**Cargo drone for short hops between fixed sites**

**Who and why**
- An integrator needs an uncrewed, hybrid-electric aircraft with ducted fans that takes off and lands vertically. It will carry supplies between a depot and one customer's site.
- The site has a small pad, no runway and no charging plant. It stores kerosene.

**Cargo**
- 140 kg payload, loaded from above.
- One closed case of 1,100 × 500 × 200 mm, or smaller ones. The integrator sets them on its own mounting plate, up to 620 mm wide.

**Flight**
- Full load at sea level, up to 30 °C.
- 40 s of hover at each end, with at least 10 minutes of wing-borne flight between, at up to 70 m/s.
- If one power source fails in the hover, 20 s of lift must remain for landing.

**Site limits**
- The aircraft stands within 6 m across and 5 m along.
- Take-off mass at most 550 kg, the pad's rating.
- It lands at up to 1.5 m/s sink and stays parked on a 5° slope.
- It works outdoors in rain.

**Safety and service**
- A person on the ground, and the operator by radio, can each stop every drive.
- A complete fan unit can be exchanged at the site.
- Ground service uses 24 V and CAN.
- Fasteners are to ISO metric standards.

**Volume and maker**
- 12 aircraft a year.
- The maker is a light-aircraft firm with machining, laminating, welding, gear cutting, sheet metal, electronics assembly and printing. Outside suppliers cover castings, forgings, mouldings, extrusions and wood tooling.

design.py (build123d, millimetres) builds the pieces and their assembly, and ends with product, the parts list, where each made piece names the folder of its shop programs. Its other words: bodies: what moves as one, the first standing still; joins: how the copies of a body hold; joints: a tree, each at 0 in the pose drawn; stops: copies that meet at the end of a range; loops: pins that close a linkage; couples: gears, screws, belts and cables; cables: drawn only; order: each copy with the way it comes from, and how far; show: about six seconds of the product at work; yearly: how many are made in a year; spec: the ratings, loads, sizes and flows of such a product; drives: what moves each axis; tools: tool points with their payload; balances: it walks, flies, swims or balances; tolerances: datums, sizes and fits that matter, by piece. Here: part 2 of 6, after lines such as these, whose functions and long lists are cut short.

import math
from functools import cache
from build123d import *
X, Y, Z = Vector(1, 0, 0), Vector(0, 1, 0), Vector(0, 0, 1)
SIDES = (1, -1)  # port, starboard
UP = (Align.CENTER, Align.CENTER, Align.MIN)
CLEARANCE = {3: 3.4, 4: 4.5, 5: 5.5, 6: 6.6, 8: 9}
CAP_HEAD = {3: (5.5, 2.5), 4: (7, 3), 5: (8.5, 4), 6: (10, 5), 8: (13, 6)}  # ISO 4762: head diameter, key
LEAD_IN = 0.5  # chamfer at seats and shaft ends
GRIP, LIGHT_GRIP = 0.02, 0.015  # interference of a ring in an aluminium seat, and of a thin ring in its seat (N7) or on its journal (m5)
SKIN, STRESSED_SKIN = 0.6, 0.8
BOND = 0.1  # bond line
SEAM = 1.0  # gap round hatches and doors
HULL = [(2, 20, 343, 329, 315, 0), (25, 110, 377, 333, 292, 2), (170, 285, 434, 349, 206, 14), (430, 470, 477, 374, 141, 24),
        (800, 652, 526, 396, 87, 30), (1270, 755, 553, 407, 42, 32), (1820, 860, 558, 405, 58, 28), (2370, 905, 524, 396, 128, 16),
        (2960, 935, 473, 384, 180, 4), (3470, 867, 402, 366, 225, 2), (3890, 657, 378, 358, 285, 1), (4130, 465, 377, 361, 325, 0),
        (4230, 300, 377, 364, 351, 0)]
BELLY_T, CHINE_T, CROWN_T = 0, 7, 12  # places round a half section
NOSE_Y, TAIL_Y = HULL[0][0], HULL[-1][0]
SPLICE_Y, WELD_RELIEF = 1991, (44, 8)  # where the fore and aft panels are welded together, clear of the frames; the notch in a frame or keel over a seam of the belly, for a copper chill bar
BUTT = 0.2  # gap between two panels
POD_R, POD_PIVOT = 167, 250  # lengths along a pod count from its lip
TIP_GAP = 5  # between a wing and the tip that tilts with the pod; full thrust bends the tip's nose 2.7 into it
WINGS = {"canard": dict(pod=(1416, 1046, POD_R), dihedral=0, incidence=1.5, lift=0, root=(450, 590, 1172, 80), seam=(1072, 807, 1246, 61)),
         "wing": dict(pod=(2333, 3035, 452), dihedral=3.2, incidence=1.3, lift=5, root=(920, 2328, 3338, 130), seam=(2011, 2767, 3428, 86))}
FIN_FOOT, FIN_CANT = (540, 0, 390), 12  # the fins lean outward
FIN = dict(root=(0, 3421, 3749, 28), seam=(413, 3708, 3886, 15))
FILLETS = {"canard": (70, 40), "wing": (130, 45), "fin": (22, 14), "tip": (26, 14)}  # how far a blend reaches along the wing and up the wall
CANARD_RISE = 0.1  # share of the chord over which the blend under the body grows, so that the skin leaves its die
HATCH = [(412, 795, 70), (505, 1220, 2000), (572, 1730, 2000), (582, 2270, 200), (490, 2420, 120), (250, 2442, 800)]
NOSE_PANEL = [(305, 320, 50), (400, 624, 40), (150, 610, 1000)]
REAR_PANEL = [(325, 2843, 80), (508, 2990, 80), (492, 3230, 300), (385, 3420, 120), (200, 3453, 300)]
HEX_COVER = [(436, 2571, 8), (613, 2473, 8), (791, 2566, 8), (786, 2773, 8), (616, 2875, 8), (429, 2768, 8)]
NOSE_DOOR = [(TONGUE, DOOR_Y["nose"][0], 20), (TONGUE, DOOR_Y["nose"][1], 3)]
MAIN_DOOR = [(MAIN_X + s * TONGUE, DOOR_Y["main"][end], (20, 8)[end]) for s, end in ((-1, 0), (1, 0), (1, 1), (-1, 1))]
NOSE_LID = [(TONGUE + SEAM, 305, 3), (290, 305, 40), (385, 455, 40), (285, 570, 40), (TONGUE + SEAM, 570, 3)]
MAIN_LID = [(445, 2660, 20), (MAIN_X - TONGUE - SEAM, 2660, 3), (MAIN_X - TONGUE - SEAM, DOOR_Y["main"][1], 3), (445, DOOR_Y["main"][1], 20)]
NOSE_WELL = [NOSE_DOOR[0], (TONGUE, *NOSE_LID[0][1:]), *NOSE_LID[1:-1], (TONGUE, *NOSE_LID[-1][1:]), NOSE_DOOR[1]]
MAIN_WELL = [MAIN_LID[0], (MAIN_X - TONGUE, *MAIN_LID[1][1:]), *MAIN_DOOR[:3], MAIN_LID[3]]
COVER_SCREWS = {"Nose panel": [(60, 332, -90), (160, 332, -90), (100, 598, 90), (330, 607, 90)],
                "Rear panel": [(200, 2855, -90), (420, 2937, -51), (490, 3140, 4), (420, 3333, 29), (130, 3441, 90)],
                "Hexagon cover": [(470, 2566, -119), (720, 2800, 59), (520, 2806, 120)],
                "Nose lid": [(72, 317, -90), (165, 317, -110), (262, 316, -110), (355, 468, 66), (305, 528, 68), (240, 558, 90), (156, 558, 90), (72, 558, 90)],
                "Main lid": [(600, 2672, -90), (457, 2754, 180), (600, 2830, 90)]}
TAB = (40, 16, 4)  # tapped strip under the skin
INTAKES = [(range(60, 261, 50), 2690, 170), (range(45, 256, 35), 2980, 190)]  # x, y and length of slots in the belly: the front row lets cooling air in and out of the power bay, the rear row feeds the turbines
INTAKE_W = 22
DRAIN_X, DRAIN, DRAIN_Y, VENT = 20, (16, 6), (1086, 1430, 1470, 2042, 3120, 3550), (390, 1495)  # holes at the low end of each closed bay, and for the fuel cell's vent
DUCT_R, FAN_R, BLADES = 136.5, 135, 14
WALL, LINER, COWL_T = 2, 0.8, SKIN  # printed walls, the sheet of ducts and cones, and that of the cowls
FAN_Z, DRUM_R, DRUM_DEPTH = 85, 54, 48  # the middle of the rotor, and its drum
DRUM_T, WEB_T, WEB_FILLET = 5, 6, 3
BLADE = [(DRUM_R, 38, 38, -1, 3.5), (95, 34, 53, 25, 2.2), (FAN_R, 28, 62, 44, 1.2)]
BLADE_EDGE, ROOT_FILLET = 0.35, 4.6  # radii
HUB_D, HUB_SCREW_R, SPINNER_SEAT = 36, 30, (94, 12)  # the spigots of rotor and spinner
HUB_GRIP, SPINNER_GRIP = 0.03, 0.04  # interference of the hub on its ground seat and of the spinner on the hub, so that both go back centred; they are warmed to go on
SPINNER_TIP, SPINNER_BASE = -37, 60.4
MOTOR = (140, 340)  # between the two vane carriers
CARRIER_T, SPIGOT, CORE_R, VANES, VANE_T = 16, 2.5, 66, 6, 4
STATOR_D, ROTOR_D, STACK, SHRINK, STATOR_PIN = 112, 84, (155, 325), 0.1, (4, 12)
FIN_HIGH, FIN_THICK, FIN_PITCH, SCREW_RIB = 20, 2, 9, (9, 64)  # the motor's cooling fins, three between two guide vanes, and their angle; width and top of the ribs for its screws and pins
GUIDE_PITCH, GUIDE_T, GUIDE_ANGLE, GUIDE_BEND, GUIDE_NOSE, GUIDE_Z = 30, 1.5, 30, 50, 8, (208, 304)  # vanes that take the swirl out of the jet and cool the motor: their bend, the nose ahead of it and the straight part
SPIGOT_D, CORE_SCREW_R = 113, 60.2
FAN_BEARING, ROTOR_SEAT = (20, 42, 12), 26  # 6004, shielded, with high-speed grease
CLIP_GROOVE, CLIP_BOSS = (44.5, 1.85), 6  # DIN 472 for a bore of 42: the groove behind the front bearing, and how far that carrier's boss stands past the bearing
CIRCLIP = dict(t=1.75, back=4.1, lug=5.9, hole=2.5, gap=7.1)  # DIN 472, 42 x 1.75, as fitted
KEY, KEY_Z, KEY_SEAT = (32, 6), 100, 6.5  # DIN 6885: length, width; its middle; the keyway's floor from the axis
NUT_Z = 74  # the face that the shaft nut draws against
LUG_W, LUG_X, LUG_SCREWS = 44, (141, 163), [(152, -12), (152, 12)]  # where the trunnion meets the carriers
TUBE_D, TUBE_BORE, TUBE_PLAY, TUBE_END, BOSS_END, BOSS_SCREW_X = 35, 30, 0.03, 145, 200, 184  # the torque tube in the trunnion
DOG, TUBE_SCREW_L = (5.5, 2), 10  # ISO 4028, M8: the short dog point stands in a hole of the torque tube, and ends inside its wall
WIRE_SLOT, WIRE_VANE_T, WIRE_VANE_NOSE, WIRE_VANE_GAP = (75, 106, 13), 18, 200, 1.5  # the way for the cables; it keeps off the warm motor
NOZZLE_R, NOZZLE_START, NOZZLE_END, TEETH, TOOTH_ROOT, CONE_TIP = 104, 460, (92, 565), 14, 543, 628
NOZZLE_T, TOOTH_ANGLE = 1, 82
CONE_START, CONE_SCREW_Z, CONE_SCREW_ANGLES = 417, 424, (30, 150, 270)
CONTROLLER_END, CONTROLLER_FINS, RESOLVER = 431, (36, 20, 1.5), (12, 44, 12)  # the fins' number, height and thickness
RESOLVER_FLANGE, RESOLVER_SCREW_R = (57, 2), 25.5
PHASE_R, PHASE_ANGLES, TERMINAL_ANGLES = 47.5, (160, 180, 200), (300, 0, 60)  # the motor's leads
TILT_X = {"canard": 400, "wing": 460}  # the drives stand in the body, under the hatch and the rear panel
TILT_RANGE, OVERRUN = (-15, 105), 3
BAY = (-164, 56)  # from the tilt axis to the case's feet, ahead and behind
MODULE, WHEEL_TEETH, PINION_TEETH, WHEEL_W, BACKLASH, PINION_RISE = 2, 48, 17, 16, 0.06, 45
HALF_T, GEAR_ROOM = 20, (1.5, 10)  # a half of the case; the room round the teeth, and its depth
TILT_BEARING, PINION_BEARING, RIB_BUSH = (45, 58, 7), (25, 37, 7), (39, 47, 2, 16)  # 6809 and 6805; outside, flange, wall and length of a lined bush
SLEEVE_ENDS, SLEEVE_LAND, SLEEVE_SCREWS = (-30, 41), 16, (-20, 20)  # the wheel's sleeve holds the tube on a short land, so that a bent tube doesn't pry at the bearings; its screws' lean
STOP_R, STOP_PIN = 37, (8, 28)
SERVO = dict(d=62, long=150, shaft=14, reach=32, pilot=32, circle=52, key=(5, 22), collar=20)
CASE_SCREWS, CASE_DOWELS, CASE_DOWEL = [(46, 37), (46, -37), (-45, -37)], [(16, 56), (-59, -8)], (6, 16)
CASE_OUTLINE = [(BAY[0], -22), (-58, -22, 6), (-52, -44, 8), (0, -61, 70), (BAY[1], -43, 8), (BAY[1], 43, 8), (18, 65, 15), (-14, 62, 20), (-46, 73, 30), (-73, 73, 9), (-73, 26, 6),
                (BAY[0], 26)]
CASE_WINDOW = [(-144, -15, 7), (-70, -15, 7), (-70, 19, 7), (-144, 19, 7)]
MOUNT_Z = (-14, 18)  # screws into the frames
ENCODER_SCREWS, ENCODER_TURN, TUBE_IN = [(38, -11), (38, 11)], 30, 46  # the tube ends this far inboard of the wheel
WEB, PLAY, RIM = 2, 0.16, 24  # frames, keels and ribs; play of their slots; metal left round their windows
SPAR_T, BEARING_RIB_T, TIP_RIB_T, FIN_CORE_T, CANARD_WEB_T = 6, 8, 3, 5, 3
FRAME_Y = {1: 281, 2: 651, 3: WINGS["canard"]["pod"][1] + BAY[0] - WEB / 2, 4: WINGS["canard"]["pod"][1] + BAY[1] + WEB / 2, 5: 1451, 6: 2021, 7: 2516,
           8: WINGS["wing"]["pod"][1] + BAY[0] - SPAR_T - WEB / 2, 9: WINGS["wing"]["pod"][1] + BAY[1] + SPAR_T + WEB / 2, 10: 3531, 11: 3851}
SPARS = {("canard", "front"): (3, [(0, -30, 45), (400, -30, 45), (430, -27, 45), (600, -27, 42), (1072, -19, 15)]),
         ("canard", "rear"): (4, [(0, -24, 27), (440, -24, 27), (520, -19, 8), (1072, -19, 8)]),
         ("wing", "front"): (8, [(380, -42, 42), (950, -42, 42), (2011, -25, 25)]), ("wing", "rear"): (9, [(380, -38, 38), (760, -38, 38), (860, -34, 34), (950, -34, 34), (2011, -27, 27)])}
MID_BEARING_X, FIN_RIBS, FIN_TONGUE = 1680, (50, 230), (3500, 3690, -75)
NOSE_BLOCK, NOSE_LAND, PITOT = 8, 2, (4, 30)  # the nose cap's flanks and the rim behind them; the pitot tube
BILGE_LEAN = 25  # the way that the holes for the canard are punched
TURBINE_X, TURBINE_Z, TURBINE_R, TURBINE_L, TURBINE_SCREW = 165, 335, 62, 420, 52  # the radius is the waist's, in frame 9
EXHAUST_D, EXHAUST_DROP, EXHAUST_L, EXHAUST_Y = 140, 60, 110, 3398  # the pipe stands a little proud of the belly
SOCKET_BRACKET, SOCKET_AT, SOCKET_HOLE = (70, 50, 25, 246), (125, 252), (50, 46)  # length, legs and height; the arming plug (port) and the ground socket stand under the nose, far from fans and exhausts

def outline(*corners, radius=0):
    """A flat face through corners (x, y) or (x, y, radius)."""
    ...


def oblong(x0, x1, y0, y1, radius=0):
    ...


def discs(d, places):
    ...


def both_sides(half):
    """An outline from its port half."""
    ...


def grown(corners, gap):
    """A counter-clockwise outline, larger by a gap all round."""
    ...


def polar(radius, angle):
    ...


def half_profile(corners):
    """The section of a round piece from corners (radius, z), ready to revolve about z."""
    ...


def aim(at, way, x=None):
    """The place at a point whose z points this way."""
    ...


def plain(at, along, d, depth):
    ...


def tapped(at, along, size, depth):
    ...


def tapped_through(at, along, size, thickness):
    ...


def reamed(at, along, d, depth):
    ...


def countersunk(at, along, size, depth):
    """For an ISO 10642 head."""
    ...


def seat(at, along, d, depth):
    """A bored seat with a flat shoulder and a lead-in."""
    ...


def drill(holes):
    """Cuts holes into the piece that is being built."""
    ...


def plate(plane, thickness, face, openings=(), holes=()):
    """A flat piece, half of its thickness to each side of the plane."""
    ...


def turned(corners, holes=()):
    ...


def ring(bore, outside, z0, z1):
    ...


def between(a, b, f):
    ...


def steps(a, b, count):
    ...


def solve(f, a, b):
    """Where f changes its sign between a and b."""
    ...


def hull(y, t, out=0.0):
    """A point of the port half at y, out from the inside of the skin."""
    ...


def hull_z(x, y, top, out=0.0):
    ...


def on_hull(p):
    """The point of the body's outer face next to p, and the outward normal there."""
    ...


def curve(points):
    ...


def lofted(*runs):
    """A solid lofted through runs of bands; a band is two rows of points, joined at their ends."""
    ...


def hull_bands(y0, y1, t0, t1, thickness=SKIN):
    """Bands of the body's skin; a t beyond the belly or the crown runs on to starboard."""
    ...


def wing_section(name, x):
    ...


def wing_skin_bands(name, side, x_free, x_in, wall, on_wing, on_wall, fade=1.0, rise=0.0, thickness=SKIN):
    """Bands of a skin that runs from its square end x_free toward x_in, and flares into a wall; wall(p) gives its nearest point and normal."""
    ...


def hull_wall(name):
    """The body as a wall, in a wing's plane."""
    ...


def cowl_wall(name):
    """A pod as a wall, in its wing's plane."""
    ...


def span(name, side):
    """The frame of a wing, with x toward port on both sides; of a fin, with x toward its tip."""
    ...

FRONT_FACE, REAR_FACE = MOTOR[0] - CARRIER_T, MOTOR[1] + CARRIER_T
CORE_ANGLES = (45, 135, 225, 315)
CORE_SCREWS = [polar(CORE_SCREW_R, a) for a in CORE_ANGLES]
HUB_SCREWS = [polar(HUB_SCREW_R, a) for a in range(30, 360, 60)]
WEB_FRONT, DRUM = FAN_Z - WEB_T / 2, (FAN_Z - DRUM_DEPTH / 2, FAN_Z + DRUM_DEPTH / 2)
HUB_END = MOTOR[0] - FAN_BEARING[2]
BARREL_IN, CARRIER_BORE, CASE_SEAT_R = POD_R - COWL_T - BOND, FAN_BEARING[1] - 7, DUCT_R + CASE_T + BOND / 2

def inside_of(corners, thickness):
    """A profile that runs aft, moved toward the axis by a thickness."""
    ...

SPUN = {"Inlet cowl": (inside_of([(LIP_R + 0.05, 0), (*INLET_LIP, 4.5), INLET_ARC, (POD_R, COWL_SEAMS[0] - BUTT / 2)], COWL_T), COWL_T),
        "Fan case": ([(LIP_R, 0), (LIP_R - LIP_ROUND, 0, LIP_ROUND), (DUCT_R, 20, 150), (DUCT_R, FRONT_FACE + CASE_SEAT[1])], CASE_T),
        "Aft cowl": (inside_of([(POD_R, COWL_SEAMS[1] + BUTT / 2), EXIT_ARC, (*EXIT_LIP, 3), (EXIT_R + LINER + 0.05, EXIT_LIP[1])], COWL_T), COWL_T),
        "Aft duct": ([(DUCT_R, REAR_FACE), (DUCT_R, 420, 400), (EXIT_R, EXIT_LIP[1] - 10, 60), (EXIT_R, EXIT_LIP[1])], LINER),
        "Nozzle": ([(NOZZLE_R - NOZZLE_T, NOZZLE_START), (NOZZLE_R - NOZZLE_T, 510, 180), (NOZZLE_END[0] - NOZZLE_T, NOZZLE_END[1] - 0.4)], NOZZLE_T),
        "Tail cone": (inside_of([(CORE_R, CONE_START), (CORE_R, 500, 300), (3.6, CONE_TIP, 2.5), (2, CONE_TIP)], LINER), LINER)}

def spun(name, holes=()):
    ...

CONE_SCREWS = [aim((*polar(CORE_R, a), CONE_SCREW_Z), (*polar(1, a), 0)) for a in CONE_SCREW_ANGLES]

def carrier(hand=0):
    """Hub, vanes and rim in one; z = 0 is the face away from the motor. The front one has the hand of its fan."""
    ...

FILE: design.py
def sectors(inner, outer, spokes, corner=5.5):
    """The windows between evenly spaced spokes of these widths."""
    windows, pitch = [], 360 / len(spokes)
    for k, (first, second) in enumerate(zip(spokes, spokes[1:] + spokes[:1])):
        def rounding(r, inward, width, way):
            """Where a corner's arc meets the circle, its middle, and where it meets the spoke."""
            spoke, centre = (k + (way < 0)) * pitch, r + inward * corner
            angle = spoke + way * math.degrees(math.asin((width / 2 + corner) / centre))
            on_circle, c = Vector(*polar(r, angle)), Vector(*polar(centre, angle))
            on_spoke = c - Vector(*polar(corner, spoke + 90 * way))
            return on_circle, c + (on_circle + on_spoke - c * 2).normalized() * corner, on_spoke
        a, b, c, d = rounding(inner, 1, first, 1), rounding(outer, -1, first, 1), rounding(outer, -1, second, -1), rounding(inner, 1, second, -1)
        rims = [Edge.make_three_point_arc(p[0], polar(r, (k + 0.5) * pitch), q[0]) for p, q, r in ((a, d, inner), (b, c, outer))]
        windows.append(Face(Wire([*(Edge.make_three_point_arc(*p) for p in (a, b, c, d)), *rims, Edge.make_line(a[2], b[2]), Edge.make_line(c[2], d[2])])))
    return windows


@cache
def make_front_carrier_cw():
    return carrier(1)


@cache
def make_front_carrier_ccw():
    return carrier(-1)


@cache
def make_rear_carrier():
    return carrier()


@cache
def make_hub_fairing():
    """A ramp from the rotor's drum to the front carrier's hub, over the heads of the screws."""
    start, inside = DRUM[1] + 1, DRUM_R - WALL
    with BuildPart() as fairing:
        revolve(half_profile([(inside, start), (DRUM_R, start), (CORE_R, FRONT_FACE - 3.5, 6), (CORE_R, FRONT_FACE), (inside, FRONT_FACE)]), Axis.Z)
        with Locations(*((*p, FRONT_FACE - 4.3) for p in CORE_SCREWS)):
            Cylinder(CAP_HEAD[4][0] / 2 + 0.25, 4.3, align=UP, mode=Mode.SUBTRACT)
    return fairing.part


HOUSING_R, HOUSING_WAIST = CORE_R - 1.5, STATOR_D / 2 + 3
FIN_TIP = HOUSING_WAIST + FIN_HIGH
# What the lathe leaves of fins and ribs: a land at each end, and a bare waist under the noses of the guide vanes.
HOUSING_OUTSIDE = [(HOUSING_R, MOTOR[0]), (HOUSING_R, MOTOR[0] + 20), (HOUSING_WAIST, MOTOR[0] + 33), (HOUSING_WAIST, GUIDE_Z[0] - 2), (FIN_TIP + 1, GUIDE_Z[0] + 8), (FIN_TIP + 1, MOTOR[1] - 14),
                   (HOUSING_R, MOTOR[1] - 6), (HOUSING_R, MOTOR[1])]
HOUSING_MOUTH = [(SPIGOT_D / 2 + LEAD_IN, 0), (SPIGOT_D / 2, LEAD_IN), (SPIGOT_D / 2, 4), ((STATOR_D - SHRINK) / 2, 5)]  # from each end inward; it is heated to take the stator
FIN_ANGLES = [a for bay in range(GUIDE_PITCH // 2, 360, GUIDE_PITCH) for a in (bay - FIN_PITCH, bay, bay + FIN_PITCH) if a not in CORE_ANGLES and FIN_PITCH < a < 360 - FIN_PITCH]
STATOR_PINS = [(Vector(*polar(SCREW_RIB[1], a), sum(STACK) / 2), Vector(*polar(-1, a))) for a in CORE_ANGLES]  # place and way in
HOUSING_HOLES = [*(tapped((*p, z), way, 4, 16) for z, way in zip(MOTOR, (Z, -Z)) for p in CORE_SCREWS), *(reamed(at, way, *STATOR_PIN) for at, way in STATOR_PINS)]


@cache
def make_motor_housing():
    """An extruded tube with fins. With the guide vanes it sheds 85 W/K, so the motor's 4.5 kW leave it about 55 K over the jet, and the shrink fit holds to 97 C."""
    (wide, top), root, (_, bare_from), (_, bare_to) = SCREW_RIB, HOUSING_WAIST - 1, *HOUSING_OUTSIDE[2:4]
    bore = [*((r, MOTOR[1] - z) for r, z in HOUSING_MOUTH), *((r, MOTOR[0] + z) for r, z in reversed(HOUSING_MOUTH))]
    with BuildPart() as housing:
        with BuildSketch(Plane.XY.offset(MOTOR[0])):
            add([Rot(0, 0, a) * oblong(root, FIN_TIP, -FIN_THICK / 2, FIN_THICK / 2) for a in FIN_ANGLES])
            add([Rot(0, 0, a) * oblong(root, top, -wide / 2, wide / 2) for a in CORE_ANGLES])
        extrude(amount=MOTOR[1] - MOTOR[0])
        turned_off = [*HOUSING_OUTSIDE[:3], (root - 1, bare_from), (root - 1, bare_to), *HOUSING_OUTSIDE[3:], (FIN_TIP + 2, MOTOR[1]), (FIN_TIP + 2, MOTOR[0])]
        revolve(half_profile(turned_off), Axis.Z, mode=Mode.SUBTRACT)
        revolve(half_profile([(HOUSING_WAIST, MOTOR[0]), (HOUSING_WAIST, MOTOR[1]), *bore]), Axis.Z)
        drill(HOUSING_HOLES)
    return housing.part


GUIDE_SPAN, GUIDE_TAPER = DUCT_R - HOUSING_WAIST - 2 * BOND, 1


@cache
def make_guide_vane():
    """Its middle lies on the z axis and its nose leans to -y; turned end for end, it serves a fan of the other hand."""
    start, end = GUIDE_Z
    tangent, way = (GUIDE_BEND + GUIDE_T / 2) * math.tan(math.radians(GUIDE_ANGLE / 2)), Vector(*polar(1, -90 - GUIDE_ANGLE))
    nose = Vector(0, start - tangent) + way * (tangent + GUIDE_NOSE)
    middle = [(nose.X, nose.Y), (0, start - tangent, GUIDE_BEND + GUIDE_T / 2), (0, end)]
    faces = [inside_of(middle, s * GUIDE_T / 2) for s in SIDES]
    with BuildPart() as vane:
        extrude(Plane.YZ * outline(*faces[0], *reversed(faces[1])), amount=GUIDE_SPAN / 2, both=True)
        with BuildSketch(Plane.XZ):
            add(outline(*both_sides([(GUIDE_SPAN / 2 - GUIDE_TAPER, nose.Y - 1), (GUIDE_SPAN / 2, start), (GUIDE_SPAN / 2, end)])))
        extrude(amount=GUIDE_BEND, both=True, mode=Mode.INTERSECT)
    return vane.part


SHAFT_R, SHAFT_ENDS = FAN_BEARING[0] / 2, (NUT_Z - 23, REAR_FACE + 3 + RESOLVER[2] + 2)
SHRUNK_R = ROTOR_SEAT / 2 + 0.02  # the shaft is chilled to go into the magnet rotor
SHAFT_FRONT = [(7, SHAFT_ENDS[0]), (8, SHAFT_ENDS[0] + 1), (8, NUT_Z + 4), (SHAFT_R - 0.5, NUT_Z + 4), (SHAFT_R, NUT_Z + 5),
               (SHAFT_R, MOTOR[0]), (ROTOR_SEAT / 2 - LEAD_IN, MOTOR[0]), (SHRUNK_R, MOTOR[0] + 2), (SHRUNK_R, STACK[1])]
SHAFT_REAR = [(RESOLVER[0] / 2 - LEAD_IN, SHAFT_ENDS[1]), (RESOLVER[0] / 2 - 0.03, SHAFT_ENDS[1] - 1), (RESOLVER[0] / 2 - 0.03, REAR_FACE + 3), (SHAFT_R - LEAD_IN, REAR_FACE + 3), (SHAFT_R, REAR_FACE + 2),
              (SHAFT_R, MOTOR[1]), (ROTOR_SEAT / 2, MOTOR[1]), (ROTOR_SEAT / 2 + 1.5, MOTOR[1] - 3), (ROTOR_SEAT / 2 + 1.5, STACK[1])]
SHAFT_RELIEF = (6.9, NUT_Z + 1, NUT_Z + 4)  # radius, from, to: behind the M16 x 1.5 thread


@cache
def make_fan_shaft():
    with BuildPart() as shaft:
        revolve(half_profile([(0, SHAFT_ENDS[0]), *SHAFT_FRONT, *reversed(SHAFT_REAR), (0, SHAFT_ENDS[1])]), Axis.Z)
        add(ring(2 * SHAFT_RELIEF[0], 18, *SHAFT_RELIEF[1:]), mode=Mode.SUBTRACT)
        with BuildSketch(Plane.YZ.offset(KEY_SEAT)):
            with Locations((0, KEY_Z)):
                SlotOverall(*KEY, rotation=90)
        extrude(amount=KEY[1], mode=Mode.SUBTRACT)
    return shaft.part


HUB_FRONT, SEAT_R, CUP_R = SPINNER_BASE - SPINNER_SEAT[1], SPINNER_SEAT[0] / 2, 37
SPINNER_SCREWS = [(Vector(*polar(1, a)), Z * (SPINNER_BASE - SPINNER_SEAT[1] / 2)) for a in (0, 120, 240)]  # the way out, and the place on the axis
HUB_BORE, HUB_RIM = SHAFT_R - HUB_GRIP / 2, (SEAT_R + 1.5, SPINNER_BASE + 4)
HUB_NOSE = [(SEAT_R - 1, HUB_FRONT), (SEAT_R + SPINNER_GRIP / 2, HUB_FRONT + 1), (SEAT_R + SPINNER_GRIP / 2, SPINNER_BASE), (HUB_RIM[0], SPINNER_BASE), HUB_RIM]
HUB_CUP = [(CUP_R + LEAD_IN, HUB_FRONT), (CUP_R, HUB_FRONT + LEAD_IN), (CUP_R, NUT_Z), (SHAFT_R + LEAD_IN, NUT_Z), (HUB_BORE, NUT_Z + LEAD_IN)]
HUB_BACK = [(13.7, HUB_END), (16, HUB_END - 2), (16, FRONT_FACE - 3), (HUB_D / 2 - 1, FRONT_FACE - 3), (HUB_D / 2 - 0.02, FRONT_FACE - 4), (HUB_D / 2 - 0.02, WEB_FRONT),
            (42, WEB_FRONT), (42, NUT_Z), HUB_RIM]
HUB_HOLES = [*(tapped_through((*p, WEB_FRONT), -Z, 5, WEB_FRONT - NUT_Z) for p in HUB_SCREWS), *(tapped_through(at + out * SEAT_R, -out, 4, SEAT_R - CUP_R) for out, at in SPINNER_SCREWS)]
HUB_KEYWAY = KEY_SEAT + KEY[1] + 0.3


@cache
def make_fan_hub():
    with BuildPart() as hub:
        revolve(half_profile([*HUB_NOSE[:-1], *reversed(HUB_BACK), (HUB_BORE, HUB_END), *reversed(HUB_CUP)]), Axis.Z)
        extrude(Pos(0, 0, NUT_Z) * oblong(0, HUB_KEYWAY, -KEY[1] / 2, KEY[1] / 2), amount=HUB_END - NUT_Z, dir=Z, mode=Mode.SUBTRACT)
        drill(HUB_HOLES)
    return hub.part


SPINNER_OUTSIDE = [(0, SPINNER_TIP), (4.5, SPINNER_TIP, 8), (DRUM_R, 18, 85), (DRUM_R, SPINNER_BASE)]
SPINNER_INSIDE = [(SEAT_R + LEAD_IN, SPINNER_BASE), (SEAT_R, SPINNER_BASE - LEAD_IN), (SEAT_R, 26), (42.5, 15), (35, 4), (22, -12), (12.5, -19)]
SPINNER_HOLES = [countersunk(at + out * DRUM_R, -out, 4, DRUM_R - SEAT_R + 1) for out, at in SPINNER_SCREWS]


@cache
def make_spinner():
    pilot, floor = SPINNER_INSIDE[-1]
    return turned([*SPINNER_OUTSIDE, *SPINNER_INSIDE, (0, floor - 0.6 * pilot)], SPINNER_HOLES)


def blade_section(r, hand, swell=0):
    """Both sides of a blade on the cylinder of radius r: an ellipse, grown by the edge's radius, along a circular arc."""
    depth, lead, trail, thickness = (sum(row[k] * math.prod((r - other[0]) / (row[0] - other[0]) for other in BLADE if other is not row) for row in BLADE) for k in range(1, 5))
    lead, trail, half, sides = math.radians(lead), math.radians(trail), thickness / 2 - BLADE_EDGE, []
    camber = depth / (math.sin(lead) - math.sin(trail))
    on_arc = lambda u: Vector(math.cos(a := (lead + trail) / 2 - u * (lead - trail) / 2), math.sin(a))
    middle = on_arc(0) * (0.75 * camber) + (on_arc(-1) + on_arc(1)) * (0.125 * camber)
    middle.Y = camber * (math.sin(lead) + math.sin(trail)) / 2
    long = camber * (lead - trail) / 2
    run = lambda a: long * (1 - math.cos(a)) + BLADE_EDGE * math.atan2(long * math.sin(a), half * math.cos(a))
    places = [solve(lambda a: run(a) - run(math.pi) * (math.tanh(t) / math.tanh(2.5) + 1) / 2, 0, math.pi) for t in steps(-2.5, 2.5, 28)[1:-1]]  # closer toward the edges
    for side in SIDES:
        points = []
        for a in (0, *places, math.pi):
            out = on_arc(-math.cos(a))
            normal = (out * (side * math.sin(a) * long) - out.cross(Z) * (math.cos(a) * half)).normalized()
            p = out * (camber + side * half * math.sin(a)) + normal * (BLADE_EDGE + swell) - middle
            points.append(Vector(*polar(r, math.degrees(-hand * p.X / r)), FAN_Z - p.Y))
        sides.append(curve(points))
    return sides


def blade(hand):
    """Its root swells into a fillet that runs out in the drum."""
    foot = DRUM_R + ROOT_FILLET - 0.08
    root = [blade_section(foot - ROOT_FILLET * math.sin(a), hand, ROOT_FILLET * (1 - math.cos(a))) for a in steps(1.5, 0, 5)]
    rest = [blade_section(r, hand) for r in steps(foot, FAN_R, 5)]
    faces = [face for run in (root, rest) for face in Shell.make_loft([Wire(sides) for sides in run]).faces()]
    return Solid(Shell([*faces, Face.make_surface_from_curves(*root[0]), Face.make_surface_from_curves(*rest[-1])]))


ROTOR_HOLES = [plain((*p, WEB_FRONT), Z, CLEARANCE[5], WEB_T) for p in HUB_SCREWS]
ROTOR_CUP = [(DRUM_R - DRUM_T + LEAD_IN, DRUM_DEPTH / 2), (DRUM_R - DRUM_T, DRUM_DEPTH / 2 - LEAD_IN), (DRUM_R - DRUM_T, WEB_T / 2, WEB_FILLET), (HUB_D / 2 + LEAD_IN, WEB_T / 2),
             (HUB_D / 2, WEB_T / 2 - LEAD_IN)]  # each half, from the middle of the web


def rotor(hand):
    """Drum and blades from one block; hand 1 turns right-handed about the way that the air flows. With its hub and spinner it is balanced to G 2.5, by grinding the drum's two rims,
    and trimmed again in the running pod."""
    with BuildPart() as piece:
        revolve(half_profile([(DRUM_R, DRUM[0]), (DRUM_R, DRUM[1]), *((r, FAN_Z + z, *more) for r, z, *more in ROTOR_CUP), *((r, FAN_Z - z, *more) for r, z, *more in reversed(ROTOR_CUP))]), Axis.Z)
        with PolarLocations(0, BLADES):
            add(blade(hand))
        drill(ROTOR_HOLES)
    return piece.part


@cache
def make_fan_rotor_cw():
    return rotor(1)


@cache
def make_fan_rotor_ccw():
    return rotor(-1)


NOTCH_HALF = (NOZZLE_END[1] - TOOTH_ROOT) * math.tan(math.radians(TOOTH_ANGLE / 2))
STRUT_ANGLES = (60, 180, 300)


@cache
def make_nozzle():
    (r, end), half = NOZZLE_END, NOTCH_HALF
    notch = Plane.YZ.offset(r - 10) * outline((0, TOOTH_ROOT), (half, end), (half, end + 1), (-half, end + 1), (-half, end))
    with BuildPart() as nozzle:
        add(spun("Nozzle"))
        with PolarLocations(0, TEETH):
            add(Solid.extrude(notch, X * 25), mode=Mode.SUBTRACT)
    return nozzle.part


@cache
def make_nozzle_strut():
    """Its edges lie against the tail cone and the inside of the nozzle."""
    cone, r = SPUN["Tail cone"][0], NOZZLE_R - NOZZLE_T - 0.05
    face = outline((0, NOZZLE_START - 40), (CORE_R, NOZZLE_START - 40), (r, NOZZLE_START), (r, NOZZLE_START + 20), (0, NOZZLE_START + 20))
    return plate(Plane.XZ, WALL, face, [outline((-1, REAR_FACE), *inside_of(cone, -LINER - 0.05)[:-2], (3.7, CONE_TIP), (-1, CONE_TIP))])


@cache
def make_cable_vane():
    """A hollow vane that hangs in the duct, ahead of the rear carrier's thick vane."""
    def section(half, nose):
        return Plane.YZ * outline((-half, MOTOR[1]), (-half, nose + 30, 60), (0, nose, 1), (half, nose + 30, 60), (half, MOTOR[1]))
    with BuildPart() as vane:
        extrude(section(WIRE_VANE_T / 2, WIRE_VANE_NOSE), amount=DUCT_R, dir=X)
        extrude(section(WIRE_VANE_T / 2 - WALL, WIRE_VANE_NOSE + 8), amount=DUCT_R, dir=X, mode=Mode.SUBTRACT)
        Cylinder(DUCT_R - BOND, MOTOR[1], align=UP, mode=Mode.INTERSECT)
        Cylinder(HOUSING_WAIST + WIRE_VANE_GAP, MOTOR[1], align=UP, mode=Mode.SUBTRACT)
    return vane.part


BOSS_HALF = TUBE_D / 2 + TUBE_SCREW_L - DOG[1]
TRUNNION_SEAT = [seat((BOSS_END, 0, POD_PIVOT), -X, TUBE_D, BOSS_END - TUBE_END)]
TRUNNION_HOLES = [*(tapped((*p, z), way, 6, 16) for z, way in zip(MOTOR, (Z, -Z)) for p in LUG_SCREWS),
                  *(tapped_through((BOSS_SCREW_X, 0, POD_PIVOT + s * BOSS_HALF), -Z * s, 8, BOSS_HALF - TUBE_D / 2) for s in SIDES)]


@cache
def make_trunnion():
    """The beam between the two carriers, with the socket of the torque tube."""
    with BuildPart() as beam:
        with BuildSketch(Plane.YZ.offset(LUG_X[0])):
            add(oblong(-LUG_W / 2, LUG_W / 2, *MOTOR))
            add([oblong(-15, 15, MOTOR[0] + 24, POD_PIVOT - 34, 8), oblong(-15, 15, POD_PIVOT + 32, MOTOR[1] - 22, 7.5)], mode=Mode.SUBTRACT)
        extrude(amount=LUG_X[1] - LUG_X[0])
        with BuildSketch(Plane.YZ.offset(LUG_X[1])):
            add(oblong(-LUG_W / 2, LUG_W / 2, POD_PIVOT - BOSS_HALF, POD_PIVOT + BOSS_HALF, 15))
        extrude(amount=BOSS_END - LUG_X[1])
        with Locations(aim((LUG_X[0], 0, POD_PIVOT), X)):
            Cylinder(TUBE_BORE / 2 + 1, TUBE_END - LUG_X[0], align=UP, mode=Mode.SUBTRACT)
        drill(TRUNNION_SEAT + TRUNNION_HOLES)
    return beam.part


@cache
def make_fan_stator():
    """Laminated stack with its potted end windings, and notches for the four pins that take its torque."""
    r, gap, coil = STATOR_D / 2, ROTOR_D / 2 + 1, STATOR_D / 2 - 5
    return turned([(gap, STACK[0]), (gap + 1, STACK[0] - 12, 3), (coil, STACK[0] - 12, 3), (coil, STACK[0]), (r, STACK[0]), (r, STACK[1]), (coil, STACK[1]),
                   (coil, STACK[1] + 12, 3), (gap + 1, STACK[1] + 12, 3), (gap, STACK[1])], [plain(at, way, STATOR_PIN[0] + 0.05, STATOR_PIN[1]) for at, way in STATOR_PINS])


@cache
def make_fan_magnet_rotor():
    return ring(ROTOR_SEAT, ROTOR_D, *STACK)


RESOLVER_END, WELL_R = REAR_FACE + 3 + RESOLVER[2], RESOLVER_FLANGE[0] / 2 + 0.5
RESOLVER_SCREWS = [polar(RESOLVER_SCREW_R, a) for a in (60, 180, 300)]


@cache
def make_fan_controller():
    """A round inverter whose finned wall lies in the jet. It has a pilot for the rear carrier, an open well for the resolver and a seat for the tail cone.
    Its supply and bus leads are potted into a pylon; the motor's leads pass through it to terminals on its rear face."""
    z, well, (count, high, thick), half = REAR_FACE, RESOLVER[1] / 2 + 0.01, CONTROLLER_FINS, WIRE_VANE_T / 2
    pilot, cone_seat = CARRIER_BORE / 2 - 0.02, CORE_R - LINER - 0.3
    with BuildPart() as unit:
        revolve(half_profile([(pilot - 2.5, z - 1.8), (pilot - 0.3, z - 1.8), (pilot, z - 1.5), (pilot, z), (CORE_R, z), (CORE_R, CONE_START), (cone_seat, CONE_START),
                              (cone_seat, CONTROLLER_END - LEAD_IN), (cone_seat - LEAD_IN, CONTROLLER_END), (WELL_R, CONTROLLER_END), (WELL_R, RESOLVER_END),
                              (well + LEAD_IN, RESOLVER_END), (well, RESOLVER_END - LEAD_IN), (well, z + 2), (pilot - 2.5, z + 2)]), Axis.Z)
        fin = Solid.extrude(Plane.XZ.offset(-thick / 2) * outline((CORE_R - 1, z), (CORE_R + high, z + 8), (CORE_R + high, CONE_START - 1), (CORE_R - 1, CONE_START - 1)), -Y * thick)
        with PolarLocations(0, count - 3, 720 / count, 360 - 1080 / count):
            add(fin)
        extrude(Plane.YZ.offset(CORE_R - 2) * outline((-half, z), (half, z), (half, z + 30, 40), (0, CONE_START - 1, 1), (-half, z + 30, 40)), amount=WIRE_SLOT[1] + WALL + 2 - CORE_R, dir=X)
        with Locations(*((*polar(PHASE_R - 12, a), CONTROLLER_END) for a in TERMINAL_ANGLES)):
            Cylinder(6, 12, align=UP)
        with Locations(*CONE_SCREWS):
            Cylinder(2, 22, mode=Mode.SUBTRACT)
        with Locations(*((*p, z + 3) for p in CORE_SCREWS)):
            Cylinder(4, CONTROLLER_END - z, align=UP, mode=Mode.SUBTRACT)
        drill([*(plain((*p, z), Z, CLEARANCE[4], 3) for p in CORE_SCREWS), *(plain((*polar(PHASE_R, a), z), Z, 8, CONTROLLER_END - z) for a in PHASE_ANGLES),
               *(plain((*p, RESOLVER_END), -Z, 3, 9) for p in RESOLVER_SCREWS)])
    return unit.part


@cache
def make_resolver_stator():
    """Its flange is screwed to a step in the inverter's well."""
    r, rim, top = RESOLVER[1] / 2, RESOLVER_FLANGE[0] / 2, RESOLVER_END + RESOLVER_FLANGE[1]
    return turned([(13, REAR_FACE + 3), (r, REAR_FACE + 3), (r, RESOLVER_END), (rim, RESOLVER_END), (rim, top), (13, top)], [plain((*p, top), -Z, CLEARANCE[3], RESOLVER_FLANGE[1]) for p in RESOLVER_SCREWS])


@cache
def make_resolver_rotor():
    return ring(RESOLVER[0], 25, REAR_FACE + 3, RESOLVER_END)


@cache
def make_bearing_circlip():
    """It holds a fan's front bearing, and with it the shaft, against reverse thrust."""
    outer, back, lug, hole, gap = CLIP_GROOVE[0] / 2, *(CIRCLIP[size] for size in ("back", "lug", "hole", "gap"))
    reach, across = outer - lug + hole, gap / 2 + hole
    turn = math.asin(across / reach)
    with BuildPart() as clip:
        with BuildSketch() as flat:
            Circle(outer + back)
            with Locations((0, -0.2 * back)):
                Circle(outer - 0.8 * back, mode=Mode.SUBTRACT)
            with Locations(Rot(0, 0, math.degrees(turn)) * Pos(-gap / 4, -outer)):
                Rectangle(2 * hole + gap / 2, 2 * lug)
            mirror(about=Plane.YZ)
            Circle(outer, mode=Mode.INTERSECT)
            Rectangle(gap, 2 * outer, align=(Align.CENTER, Align.MAX), mode=Mode.SUBTRACT)
            fillet(flat.vertices(), 0.2 * back)
            with Locations(*((s * across, -reach * math.cos(turn)) for s in SIDES)):
                Circle(hole / 2, mode=Mode.SUBTRACT)
        extrude(amount=CIRCLIP["t"])
    return clip.part


@cache
def make_wave_washer():
    """For a 6004, at its working height of 2."""
    wave = lambda r: Edge.make_spline([(*polar(r, a), 0.75 + 0.75 * math.cos(math.radians(3 * a))) for a in range(0, 360, 10)], periodic=True)
    with BuildPart() as washer:
        extrude(Face.make_surface_from_curves(wave(17.5), wave(20.8)), amount=0.5, dir=Z)
    return washer.part


@cache
def make_key():
    with BuildPart() as key:
        with BuildSketch():
            SlotOverall(*KEY)
        extrude(amount=KEY[1])
    return key.part


# ---------------------------------------------------------------- tilt drive
WHEEL_R, PINION_R = WHEEL_TEETH * MODULE / 2, PINION_TEETH * MODULE / 2
PINION_AT = polar(WHEEL_R + PINION_R, 180 - PINION_RISE)
SERVO_SCREWS = [polar(SERVO["circle"] / 2, a) for a in (0, 120, 240)]  # x points away from the wheel
FLANGE_SCREWS = [tuple(Vector(*PINION_AT) + Vector(*p).rotate(Axis.Z, 180 - PINION_RISE))[:2] for p in SERVO_SCREWS]
READER_SCREWS = [tuple(Vector(*p).rotate(Axis.Z, ENCODER_TURN))[:2] for p in ENCODER_SCREWS]
TILT_BORE, FOOT_X = TILT_BEARING[1] - 4.5, 0.75 * HALF_T  # inside the shoulder of a seat; the feet's screws from the middle
# A half of the case is drawn with x aft, y up (hand 1) or down, and z = 0 on its outer face.


def case_seats(hand):
    floor = HALF_T - GEAR_ROOM[1]
    return [seat((x, hand * y, floor), -Z, outside - LIGHT_GRIP, wide) for (x, y), (_, outside, wide) in (((0, 0), TILT_BEARING), (PINION_AT, PINION_BEARING))]


def case_holes(hand):
    closing = lambda at: plain(at, -Z, CLEARANCE[5], HALF_T) if hand > 0 else tapped_through(at, -Z, 5, HALF_T)
    return [*(closing((x, hand * y, HALF_T)) for x, y in CASE_SCREWS), *(plain((x, hand * y, HALF_T), -Z, CLEARANCE[6], HALF_T) for x, y in FLANGE_SCREWS),
            *(reamed((x, hand * y, HALF_T), -Z, CASE_DOWEL[0], CASE_DOWEL[1] / 2 + 2) for x, y in CASE_DOWELS), *(tapped((x, hand * y, 0), Z, 3, 7) for x, y in READER_SCREWS),
            *(tapped((x, hand * y, HALF_T - FOOT_X), way, 5, 14) for x, way in zip(BAY, (X, -X)) for y in MOUNT_Z)]


def tilt_case(hand):
    """The stop pin meets the ends of the curved groove."""
    at = lambda x, y, *more: (x, hand * y, *more)
    first, last = (-90 - tilt - way * (OVERRUN - math.degrees(0.5 / STOP_R)) for tilt, way in zip(TILT_RANGE, (-1, 1)))
    with BuildPart() as half:
        with BuildSketch():
            add(outline(*(at(*corner) for corner in CASE_OUTLINE)))
            add(outline(*(at(*corner) for corner in CASE_WINDOW)), mode=Mode.SUBTRACT)
            add(discs(TILT_BORE, [(0, 0)]) + discs(SERVO["pilot"] + 0.04, [at(*PINION_AT)]), mode=Mode.SUBTRACT)
        extrude(amount=HALF_T)
        with BuildSketch(Plane.XY.offset(HALF_T)):
            Circle(WHEEL_R + MODULE + GEAR_ROOM[0])
            add(discs(2 * (PINION_R + MODULE + GEAR_ROOM[0]), [at(*PINION_AT)]))
        extrude(amount=-GEAR_ROOM[1], mode=Mode.SUBTRACT)
        with BuildSketch(Plane.XY.offset(HALF_T)):
            SlotArc(Edge.make_three_point_arc(*(at(*polar(STOP_R, a)) for a in steps(first, last, 2))), STOP_PIN[0] + 1)
        extrude(amount=-STOP_PIN[1] / 2 - 0.5, mode=Mode.SUBTRACT)
        drill(case_seats(hand) + case_holes(hand))
    return half.part


@cache
def make_tilt_case_a():
    return tilt_case(1)


@cache
def make_tilt_case_b():
    return tilt_case(-1)


@cache
def make_pinion_cover():
    """It shuts the side of the case that has no servo."""
    return plate(Plane.XY, WEB, *discs(SERVO["d"], [(0, 0)]), discs(CLEARANCE[6], SERVO_SCREWS))


def toothed(teeth):
    """The face of an involute gear, with a tooth space on +x."""
    pitch = teeth * MODULE / 2
    base, root, tip = pitch * math.cos(math.radians(20)), pitch - 1.25 * MODULE, pitch + MODULE
    involute = lambda r: math.tan(math.acos(min(base / r, 1))) - math.acos(min(base / r, 1))
    half = lambda r: math.degrees(math.pi / teeth / 2 + BACKLASH / 2 / pitch + involute(r) - involute(pitch))
    radii, edges = (max(base, root), pitch - 0.2, tip), []
    for a in steps(0, 360, teeth)[:-1]:
        first, second = ([polar(r, a + s * half(r)) for r in radii] for s in (-1, 1))
        floor = [polar(root, a + s * half(root)) for s in (-1, 1)]
        edges += [Edge.make_three_point_arc(*first), Edge.make_line(*floor), Edge.make_three_point_arc(*second), Edge.make_line(second[2], polar(tip, a + 360 / teeth - half(tip)))]
        edges += [Edge.make_line(low, flank[0]) for low, flank in zip(floor, (first, second)) if base > root]
    return Face(Wire(edges))


def gear_side(pitch, bore, end):
    """From the end of a journal to the tips of the teeth."""
    r, journal, shoulder = bore / 2, (bore + LIGHT_GRIP) / 2, GEAR_ROOM[1]
    free = [(r - 0.05, end - LEAD_IN), (r - 0.05, HALF_T - 2), (journal, HALF_T - 2.5)] if end > HALF_T else [(journal, end - LEAD_IN)]
    return [(r - LEAD_IN, end), *free, (journal, shoulder), (r + 1.5, shoulder), (r + 1.5, WHEEL_W / 2), (pitch + MODULE, WHEEL_W / 2)]


def gear(teeth, sides, bore):
    with BuildPart() as piece:
        extrude(toothed(teeth), amount=WHEEL_W / 2, both=True)
        front, back = sides[0][:-1], [(r, -z) for r, z in reversed(sides[1][:-1])]
        revolve(half_profile([(0, front[0][1]), *front, *back, (0, back[-1][1])]), Axis.Z)
        revolve(half_profile([(0, bore[0][1]), *bore, (0, bore[-1][1])]), Axis.Z, mode=Mode.SUBTRACT)
    return piece.part


SLEEVE_SCREW_Z, PINION_END = SLEEVE_ENDS[1] - SLEEVE_LAND / 2, GEAR_ROOM[1] + PINION_BEARING[2]
WHEEL_SIDES = [gear_side(WHEEL_R, TILT_BEARING[0], abs(end)) for end in reversed(SLEEVE_ENDS)]
WHEEL_BORE = [(TUBE_D / 2 + LEAD_IN, SLEEVE_ENDS[1]), (TUBE_D / 2, SLEEVE_ENDS[1] - LEAD_IN), (TUBE_D / 2, SLEEVE_ENDS[1] - SLEEVE_LAND), (TUBE_D / 2 + 0.6, SLEEVE_ENDS[1] - SLEEVE_LAND - 2),
              (TUBE_D / 2 + 0.6, SLEEVE_ENDS[0] + 1), (TUBE_D / 2 + 1.6, SLEEVE_ENDS[0])]
STOP_HOLE = plain((-STOP_R, 0, WHEEL_W / 2), -Z, STOP_PIN[0] - 0.01, WHEEL_W)

WHEEL_HOLES = [*(plain((*polar(STOP_R - 3, a), WHEEL_W / 2), -Z, 16, WHEEL_W) for a in range(-135, 180, 45)),
               *(tapped_through((*polar(TILT_BEARING[0] / 2, a), SLEEVE_SCREW_Z), (*polar(-1, a), 0), 8, (TILT_BEARING[0] - TUBE_D) / 2 + 1) for a in SLEEVE_SCREWS)]


@cache
def make_tilt_wheel():
    """z runs inboard, and x is up while the pod is level."""
    with BuildPart() as wheel:
        add(gear(WHEEL_TEETH, WHEEL_SIDES, WHEEL_BORE))
        drill([STOP_HOLE, *WHEEL_HOLES])
    return wheel.part


PINION_SIDE, PINION_KEYWAY = gear_side(PINION_R, PINION_BEARING[0], PINION_END), SERVO["shaft"] / 2 + 2.3  # DIN 6885
PINION_BORE = [(SERVO["shaft"] / 2 + LEAD_IN, PINION_END), (SERVO["shaft"] / 2, PINION_END - LEAD_IN), (SERVO["shaft"] / 2, LEAD_IN - PINION_END), (SERVO["shaft"] / 2 + LEAD_IN, -PINION_END)]


@cache
def make_tilt_pinion():
    """A tooth on -x stands in a space of the wheel."""
    with BuildPart() as pinion:
        add(gear(PINION_TEETH, [PINION_SIDE] * 2, PINION_BORE))
        extrude(oblong(0, PINION_KEYWAY, -SERVO["key"][0] / 2, SERVO["key"][0] / 2), amount=PINION_END, both=True, mode=Mode.SUBTRACT)
    return pinion.part


def tube_length(name):
    return WINGS[name]["pod"][0] - TUBE_END - TILT_X[name] + TUBE_IN


def tube_holes(name):
    """z runs outboard from the inner end, and x is up."""
    places = [*((a, TUBE_IN - SLEEVE_SCREW_Z) for a in SLEEVE_SCREWS), *((90 * s, tube_length(name) + TUBE_END - BOSS_SCREW_X) for s in SIDES)]
    return [reamed((*polar(TUBE_D / 2, a), z), (*polar(-1, a), 0), DOG[0], 6) for a, z in places]


def tube_profile(name):
    end, r = tube_length(name), (TUBE_D - TUBE_PLAY) / 2
    return [(r - LEAD_IN, 0), (r, LEAD_IN), (r, end - LEAD_IN), (r - LEAD_IN, end)]


def torque_tube(name):
    return turned([(TUBE_BORE / 2, 0), *tube_profile(name), (TUBE_BORE / 2, tube_length(name))], tube_holes(name))


@cache
def make_canard_torque_tube():
    return torque_tube("canard")


@cache
def make_wing_torque_tube():
    return torque_tube("wing")


@cache
def make_tube_bush():
    """The cables twist in it where they leave the torque tube."""
    r = TUBE_BORE / 2
    return turned([(r - 1.2, 10), (r - 1.2, 0), (r, -2), (r + 2, -2), (r + 2, 0), (r, 0), (r, 10)])


SERVO_SOCKETS = (-130, -105)  # supply and buses, encoder


@cache
def make_tilt_servo():
    """Gearhead, brushless motor, brake and driver; the shaft points to +z and the sockets to +x."""
    r, bore, room = SERVO["d"] / 2, SERVO["shaft"] / 2 + 0.1, SERVO["collar"] / 2 + 0.1
    with BuildPart() as case:
        revolve(half_profile([(room, -10), (room, -5.95), (bore, -5.95), (bore, 2.5), (SERVO["pilot"] / 2, 2.5), (SERVO["pilot"] / 2, 0), (r, 0), (r, -72), (r - 6, -72),
                              (r - 6, -SERVO["long"], 2), (0, -SERVO["long"]), (0, -10)]), Axis.Z)
        with Locations(*(aim((r - 8, 0, z), X) for z in SERVO_SOCKETS)):
            Cylinder(6, 8, align=UP)
        with Locations(*SERVO_SCREWS):
            Cylinder(3, 32, mode=Mode.SUBTRACT)
    return case.part


@cache
def make_tilt_servo_shaft():
    """With its key, and the collar that the gearhead's bearings hold."""
    r, collar, (wide, long) = SERVO["shaft"] / 2 - 0.01, SERVO["collar"] / 2, SERVO["key"]
    with BuildPart() as shaft:
        revolve(half_profile([(0, -10), (collar, -10), (collar, -6), (r, -6), (r, SERVO["reach"] - LEAD_IN), (r - LEAD_IN, SERVO["reach"]), (0, SERVO["reach"])]), Axis.Z)
        with BuildSketch(Plane.YZ):
            with Locations((0, SERVO["reach"] - 2 - long / 2)):
                SlotOverall(long, wide - 0.03, rotation=90)
        extrude(amount=PINION_KEYWAY - 0.3)
    return shaft.part


@cache
def make_encoder_reader():
    with BuildPart() as reader:
        with BuildSketch():
            Circle(31)
            add(oblong(20, 43, -16, 16, 4.9))
            Circle(27.4, mode=Mode.SUBTRACT)
            add(discs(CLEARANCE[3], ENCODER_SCREWS), mode=Mode.SUBTRACT)
        extrude(amount=7)
    return reader.part


@cache
def make_encoder_ring():
    return ring(TILT_BEARING[0], 54, 1, 8)


# ---------------------------------------------------------------- skins
def closed(half):
    return grown(both_sides(half), 0)


def opening(corners):
    """The room for a hatch or door, with its seam."""
    return Solid.extrude(outline(*grown(corners, SEAM)), Z * 600)


def spar_y(name, which):
    return FRAME_Y[SPARS[name, which][0]] + (WEB + SPAR_T) / 2 * (-1 if which == "front" else 1)


def spar_depth(name, which, x):
    """Bottom and top of a spar's root, from the tilt axis."""
    rows = SPARS[name, which][1]
    a, b = next((a, b) for a, b in zip(rows, rows[1:]) if x <= b[0])
    return a[1:] if b is rows[-1] else between(a, b, (x - a[0]) / (b[0] - a[0]))[1:]


def axis_z(name, x):
    return (span(name, 1) * Pos(x, 0, 0)).position.Z


def root_holes(name, x):
    """Outlines (y, z, radius) of the holes for the spars and the torque tube, where these pass the body's side at x."""
    z, y, r = axis_z(name, x), WINGS[name]["pod"][1], TUBE_D / 2 + 3
    spars = [(spar_y(name, which), *spar_depth(name, which, x)) for which in ("front", "rear")]
    boxes = [(s - 5, s + 5, z + low - 3, z + high + 3, 2) for s, low, high in spars] + [(y - r, y + r, z - r, z + r, 12)]
    return [[(y0, z0, c), (y1, z0, c), (y1, z1, c), (y0, z1, c)] for y0, y1, z0, z1, c in boxes]


def canard_holes():
    """The canard leaves through the bilge, so its holes are outlines in a plane that leans with it."""
    across = lambda y, z: hull(y, solve(lambda t: hull(y, t).Z - z, BELLY_T + 1, CHINE_T)).rotate(Axis.Y, BILGE_LEAN).X
    return [[(round(across(y, z)), y, r) for y, z, r in hole][::-1] for hole in root_holes("canard", 560)]


def drains(part, lean=0):
    """Slots (x, y, length, width) in the fore or aft belly, in the plane in which it is punched."""
    places = [(x, y) for x, y in [*((DRAIN_X, y) for y in DRAIN_Y), VENT] if (y < SPLICE_Y) == (part == "fore")]
    return [(round(Vector(x, y, hull_z(x, y, False)).rotate(Axis.Y, lean).X), y, *DRAIN) for x, y in places]


def cut_wing_root():
    add([Solid.extrude(Plane.YZ.offset(780) * outline(*hole), X * 400) for hole in root_holes("wing", 900)], mode=Mode.SUBTRACT)


def panel_bands(part, top):
    y0, y1 = (NOSE_Y, SPLICE_Y - BUTT / 2) if part == "fore" else (SPLICE_Y + BUTT / 2, TAIL_Y)
    return hull_bands(y0, y1, *((CHINE_T + 0.003, CROWN_T - 0.0004) if top else (BELLY_T + 0.0004, CHINE_T - 0.003)))


def fin_slot():
    """Corners of the slot in the deck for a fin's core."""
    (y0, y1, _), half = FIN_TONGUE, FIN_CORE_T / 2 + 3.5
    return [(FIN_FOOT[0] + dx, y, 1.5) for dx, y in ((-half, y0 - 2), (half, y0 - 2), (half, y1 + 2), (-half, y1 + 2))]


def belly_slots():
    """The aft belly's slots: the turbine's intake and exhaust, and the drains."""
    return [*((x, y, length, INTAKE_W) for xs, y, length in INTAKES for x in xs), (TURBINE_X, EXHAUST_Y, EXHAUST_D + 66, EXHAUST_D + 30), *drains("aft")]


def bilge_slots():
    """The fore belly's slots, in the plane in which it is punched: the drains, and the socket under the nose."""
    x, y = SOCKET_AT
    return [*drains("fore", BILGE_LEAN), (round(Vector(x, y, hull_z(x, y, False)).rotate(Axis.Y, BILGE_LEAN).X), y, *SOCKET_HOLE)]


def cut_slots(plane, slots):
    faces = [plane * oblong(x - width / 2, x + width / 2, y - length / 2, y + length / 2, width / 2) for x, y, length, width in slots]
    extrude(faces, amount=400, dir=plane.z_dir, both=True, mode=Mode.SUBTRACT)


@cache
def make_fore_deck_port():
    with BuildPart() as panel:
        add(lofted(*panel_bands("fore", True)))
        add([opening(closed(HATCH)), opening(closed(NOSE_PANEL))], mode=Mode.SUBTRACT)
    return panel.part


@cache
def make_aft_deck_port():
    with BuildPart() as panel:
        add(lofted(*panel_bands("aft", True)))
        add([opening(closed(HATCH)), opening(closed(REAR_PANEL)), opening(HEX_COVER), Solid.extrude(outline(*fin_slot()), Z * 600)], mode=Mode.SUBTRACT)
        cut_wing_root()
    return panel.part


@cache
def make_fore_belly_port():
    with BuildPart() as panel:
        add(lofted(*panel_bands("fore", False)))
        add(opening(closed(NOSE_WELL)), mode=Mode.SUBTRACT)
        extrude([Rot(0, -BILGE_LEAN, 0) * outline(*hole) for hole in canard_holes()], amount=300, both=True, mode=Mode.SUBTRACT)
        cut_slots(Plane.XY.rotated((0, -BILGE_LEAN, 0)), bilge_slots())
    return panel.part


@cache
def make_aft_belly_port():
    with BuildPart() as panel:
        add(lofted(*panel_bands("aft", False)))
        add(opening(MAIN_WELL), mode=Mode.SUBTRACT)
        cut_slots(Plane.XY, belly_slots())
        cut_wing_root()
    return panel.part


# A cover's outline, and the places round the section between which it lies.
COVERS = {"Cargo hatch": (closed(HATCH), 8.9, 15.1), "Nose panel": (closed(NOSE_PANEL), 8.4, 15.6), "Rear panel": (closed(REAR_PANEL), 10, 14),
          "Hexagon cover": (HEX_COVER, 8.8, 11), "Nose door": (closed(NOSE_DOOR), -1, 1), "Main door": (MAIN_DOOR, 1.8, 3.3), "Nose lid": (NOSE_LID, 0.15, 3.4),
          "Main lid": (MAIN_LID, 1.1, 2.6)}
TAB_CORNERS = [(x, s * (TAB[1] / 2 - 1)) for x, s in ((-7, -1), (TAB[0] - 9, -1), (TAB[0] - 9, 1), (-7, 1))]  # from its screw


def cover_thickness(name):
    return SKIN if COVERS[name][1] > CHINE_T else STRESSED_SKIN


def cover_bands(name):
    corners, t0, t1 = COVERS[name]
    return hull_bands(min(c[1] for c in corners) - 10, max(c[1] for c in corners) + 10, t0, t1, cover_thickness(name))


def cover_screws(name, side=1):
    """Places on the outside of a cover, with x over the edge and z square to the four corners of the tab."""
    places = []
    for x, y, angle in COVER_SCREWS.get(name, []):
        p, n = on_hull(Vector(x, y, hull_z(x, y, COVERS[name][1] > CHINE_T, SKIN)))
        way = Vector(*polar(1, angle))
        first = Plane(p, way - n * way.dot(n), n)
        a, b, c, d = (on_hull(first.from_local_coords((*corner, 0)))[0] for corner in TAB_CORNERS)
        p, n = p + n * (cover_thickness(name) - SKIN + 0.02), (c - a).cross(d - b).normalized()
        p, n, way = (Vector(side * v.X, v.Y, v.Z) for v in (p, n, way - n * way.dot(n)))
        places.append(Plane(p, way, n))
    return places


def cover_holes(name):
    return [plain(p.origin + p.z_dir, -p.z_dir, CLEARANCE[4], 3) for side in (SIDES if COVERS[name][2] > CROWN_T else SIDES[:1]) for p in cover_screws(name, side)]


def cover(name):
    with BuildPart() as panel:
        add(lofted(*cover_bands(name)))
        extrude(outline(*COVERS[name][0]), amount=600, dir=Z, mode=Mode.INTERSECT)
        drill(cover_holes(name))
    return panel.part


def skin_bands(name, side):
    """Upper (side 1) or lower skin of a canard or wing; inner or outer skin of a fin."""
    x_free = (FIN if name == "fin" else WINGS[name])["seam"][0]
    return wing_skin_bands(name, side, x_free, {"canard": 340, "wing": 700, "fin": -25}[name], hull_wall(name), *FILLETS[name], rise=CANARD_RISE * (name == "canard"),
                           thickness=SKIN if name == "fin" else STRESSED_SKIN)


def tip_bands(name, side):
    x_free, (pod_x, pod_y, _) = WINGS[name]["seam"][0] + TIP_GAP, WINGS[name]["pod"]
    front, back, _ = wing_section(name, pod_x - POD_R)
    return wing_skin_bands(name, side, x_free, pod_x - 100, cowl_wall(name), *FILLETS["tip"], fade=min((pod_y - POD_PIVOT + 450 - front) / (back - front), 1))


def hull_face(y, out):
    """The body's section at y, out from the inside of the skin."""
    return symmetric([(p.X, p.Z) for p in (hull(y, t, out) for t in steps(BELLY_T, CROWN_T, 48))])


def symmetric(points):
    """A face from the points of its port edge, which starts and ends in the middle."""
    return Face(Wire([curve([Vector(s * x if abs(x) > 0.1 else 0, z) for x, z in points]) for s in SIDES]))


PITOT_HOLE = plain((0, NOSE_Y, HULL[0][3]), Y, PITOT[0] + 0.1, NOSE_BLOCK + NOSE_LAND)


@cache
def make_nose_cap():
    """A block that closes the nose; the four panels are bonded onto its flanks."""
    with BuildPart() as cap:
        loft([Plane.XZ.offset(-y) * hull_face(y, -BOND) for y in steps(NOSE_Y, NOSE_Y + NOSE_BLOCK, 4)])
        extrude(cap.faces().sort_by(Axis.Y)[-1], amount=NOSE_LAND)
        drill([PITOT_HOLE])
    return cap.part


@cache
def make_tail_cap():
    """Its rear edge lies against the panels, and the glue fills the wedge ahead of it."""
    return plate(Plane.XZ, WEB, frame_face(TAIL_Y - WEB / 2, 0))


TAB_HOLES = [tapped_through((0, 0, TAB[2] / 2), -Z, 4, TAB[2])]


@cache
def make_cover_tab():
    return plate(Plane.XY, TAB[2], oblong(-8, TAB[0] - 8, -TAB[1] / 2, TAB[1] / 2, 3), holes=TAB_HOLES)


def skin(bands):
    with BuildPart() as piece:
        add(lofted(*bands))
    return piece.part
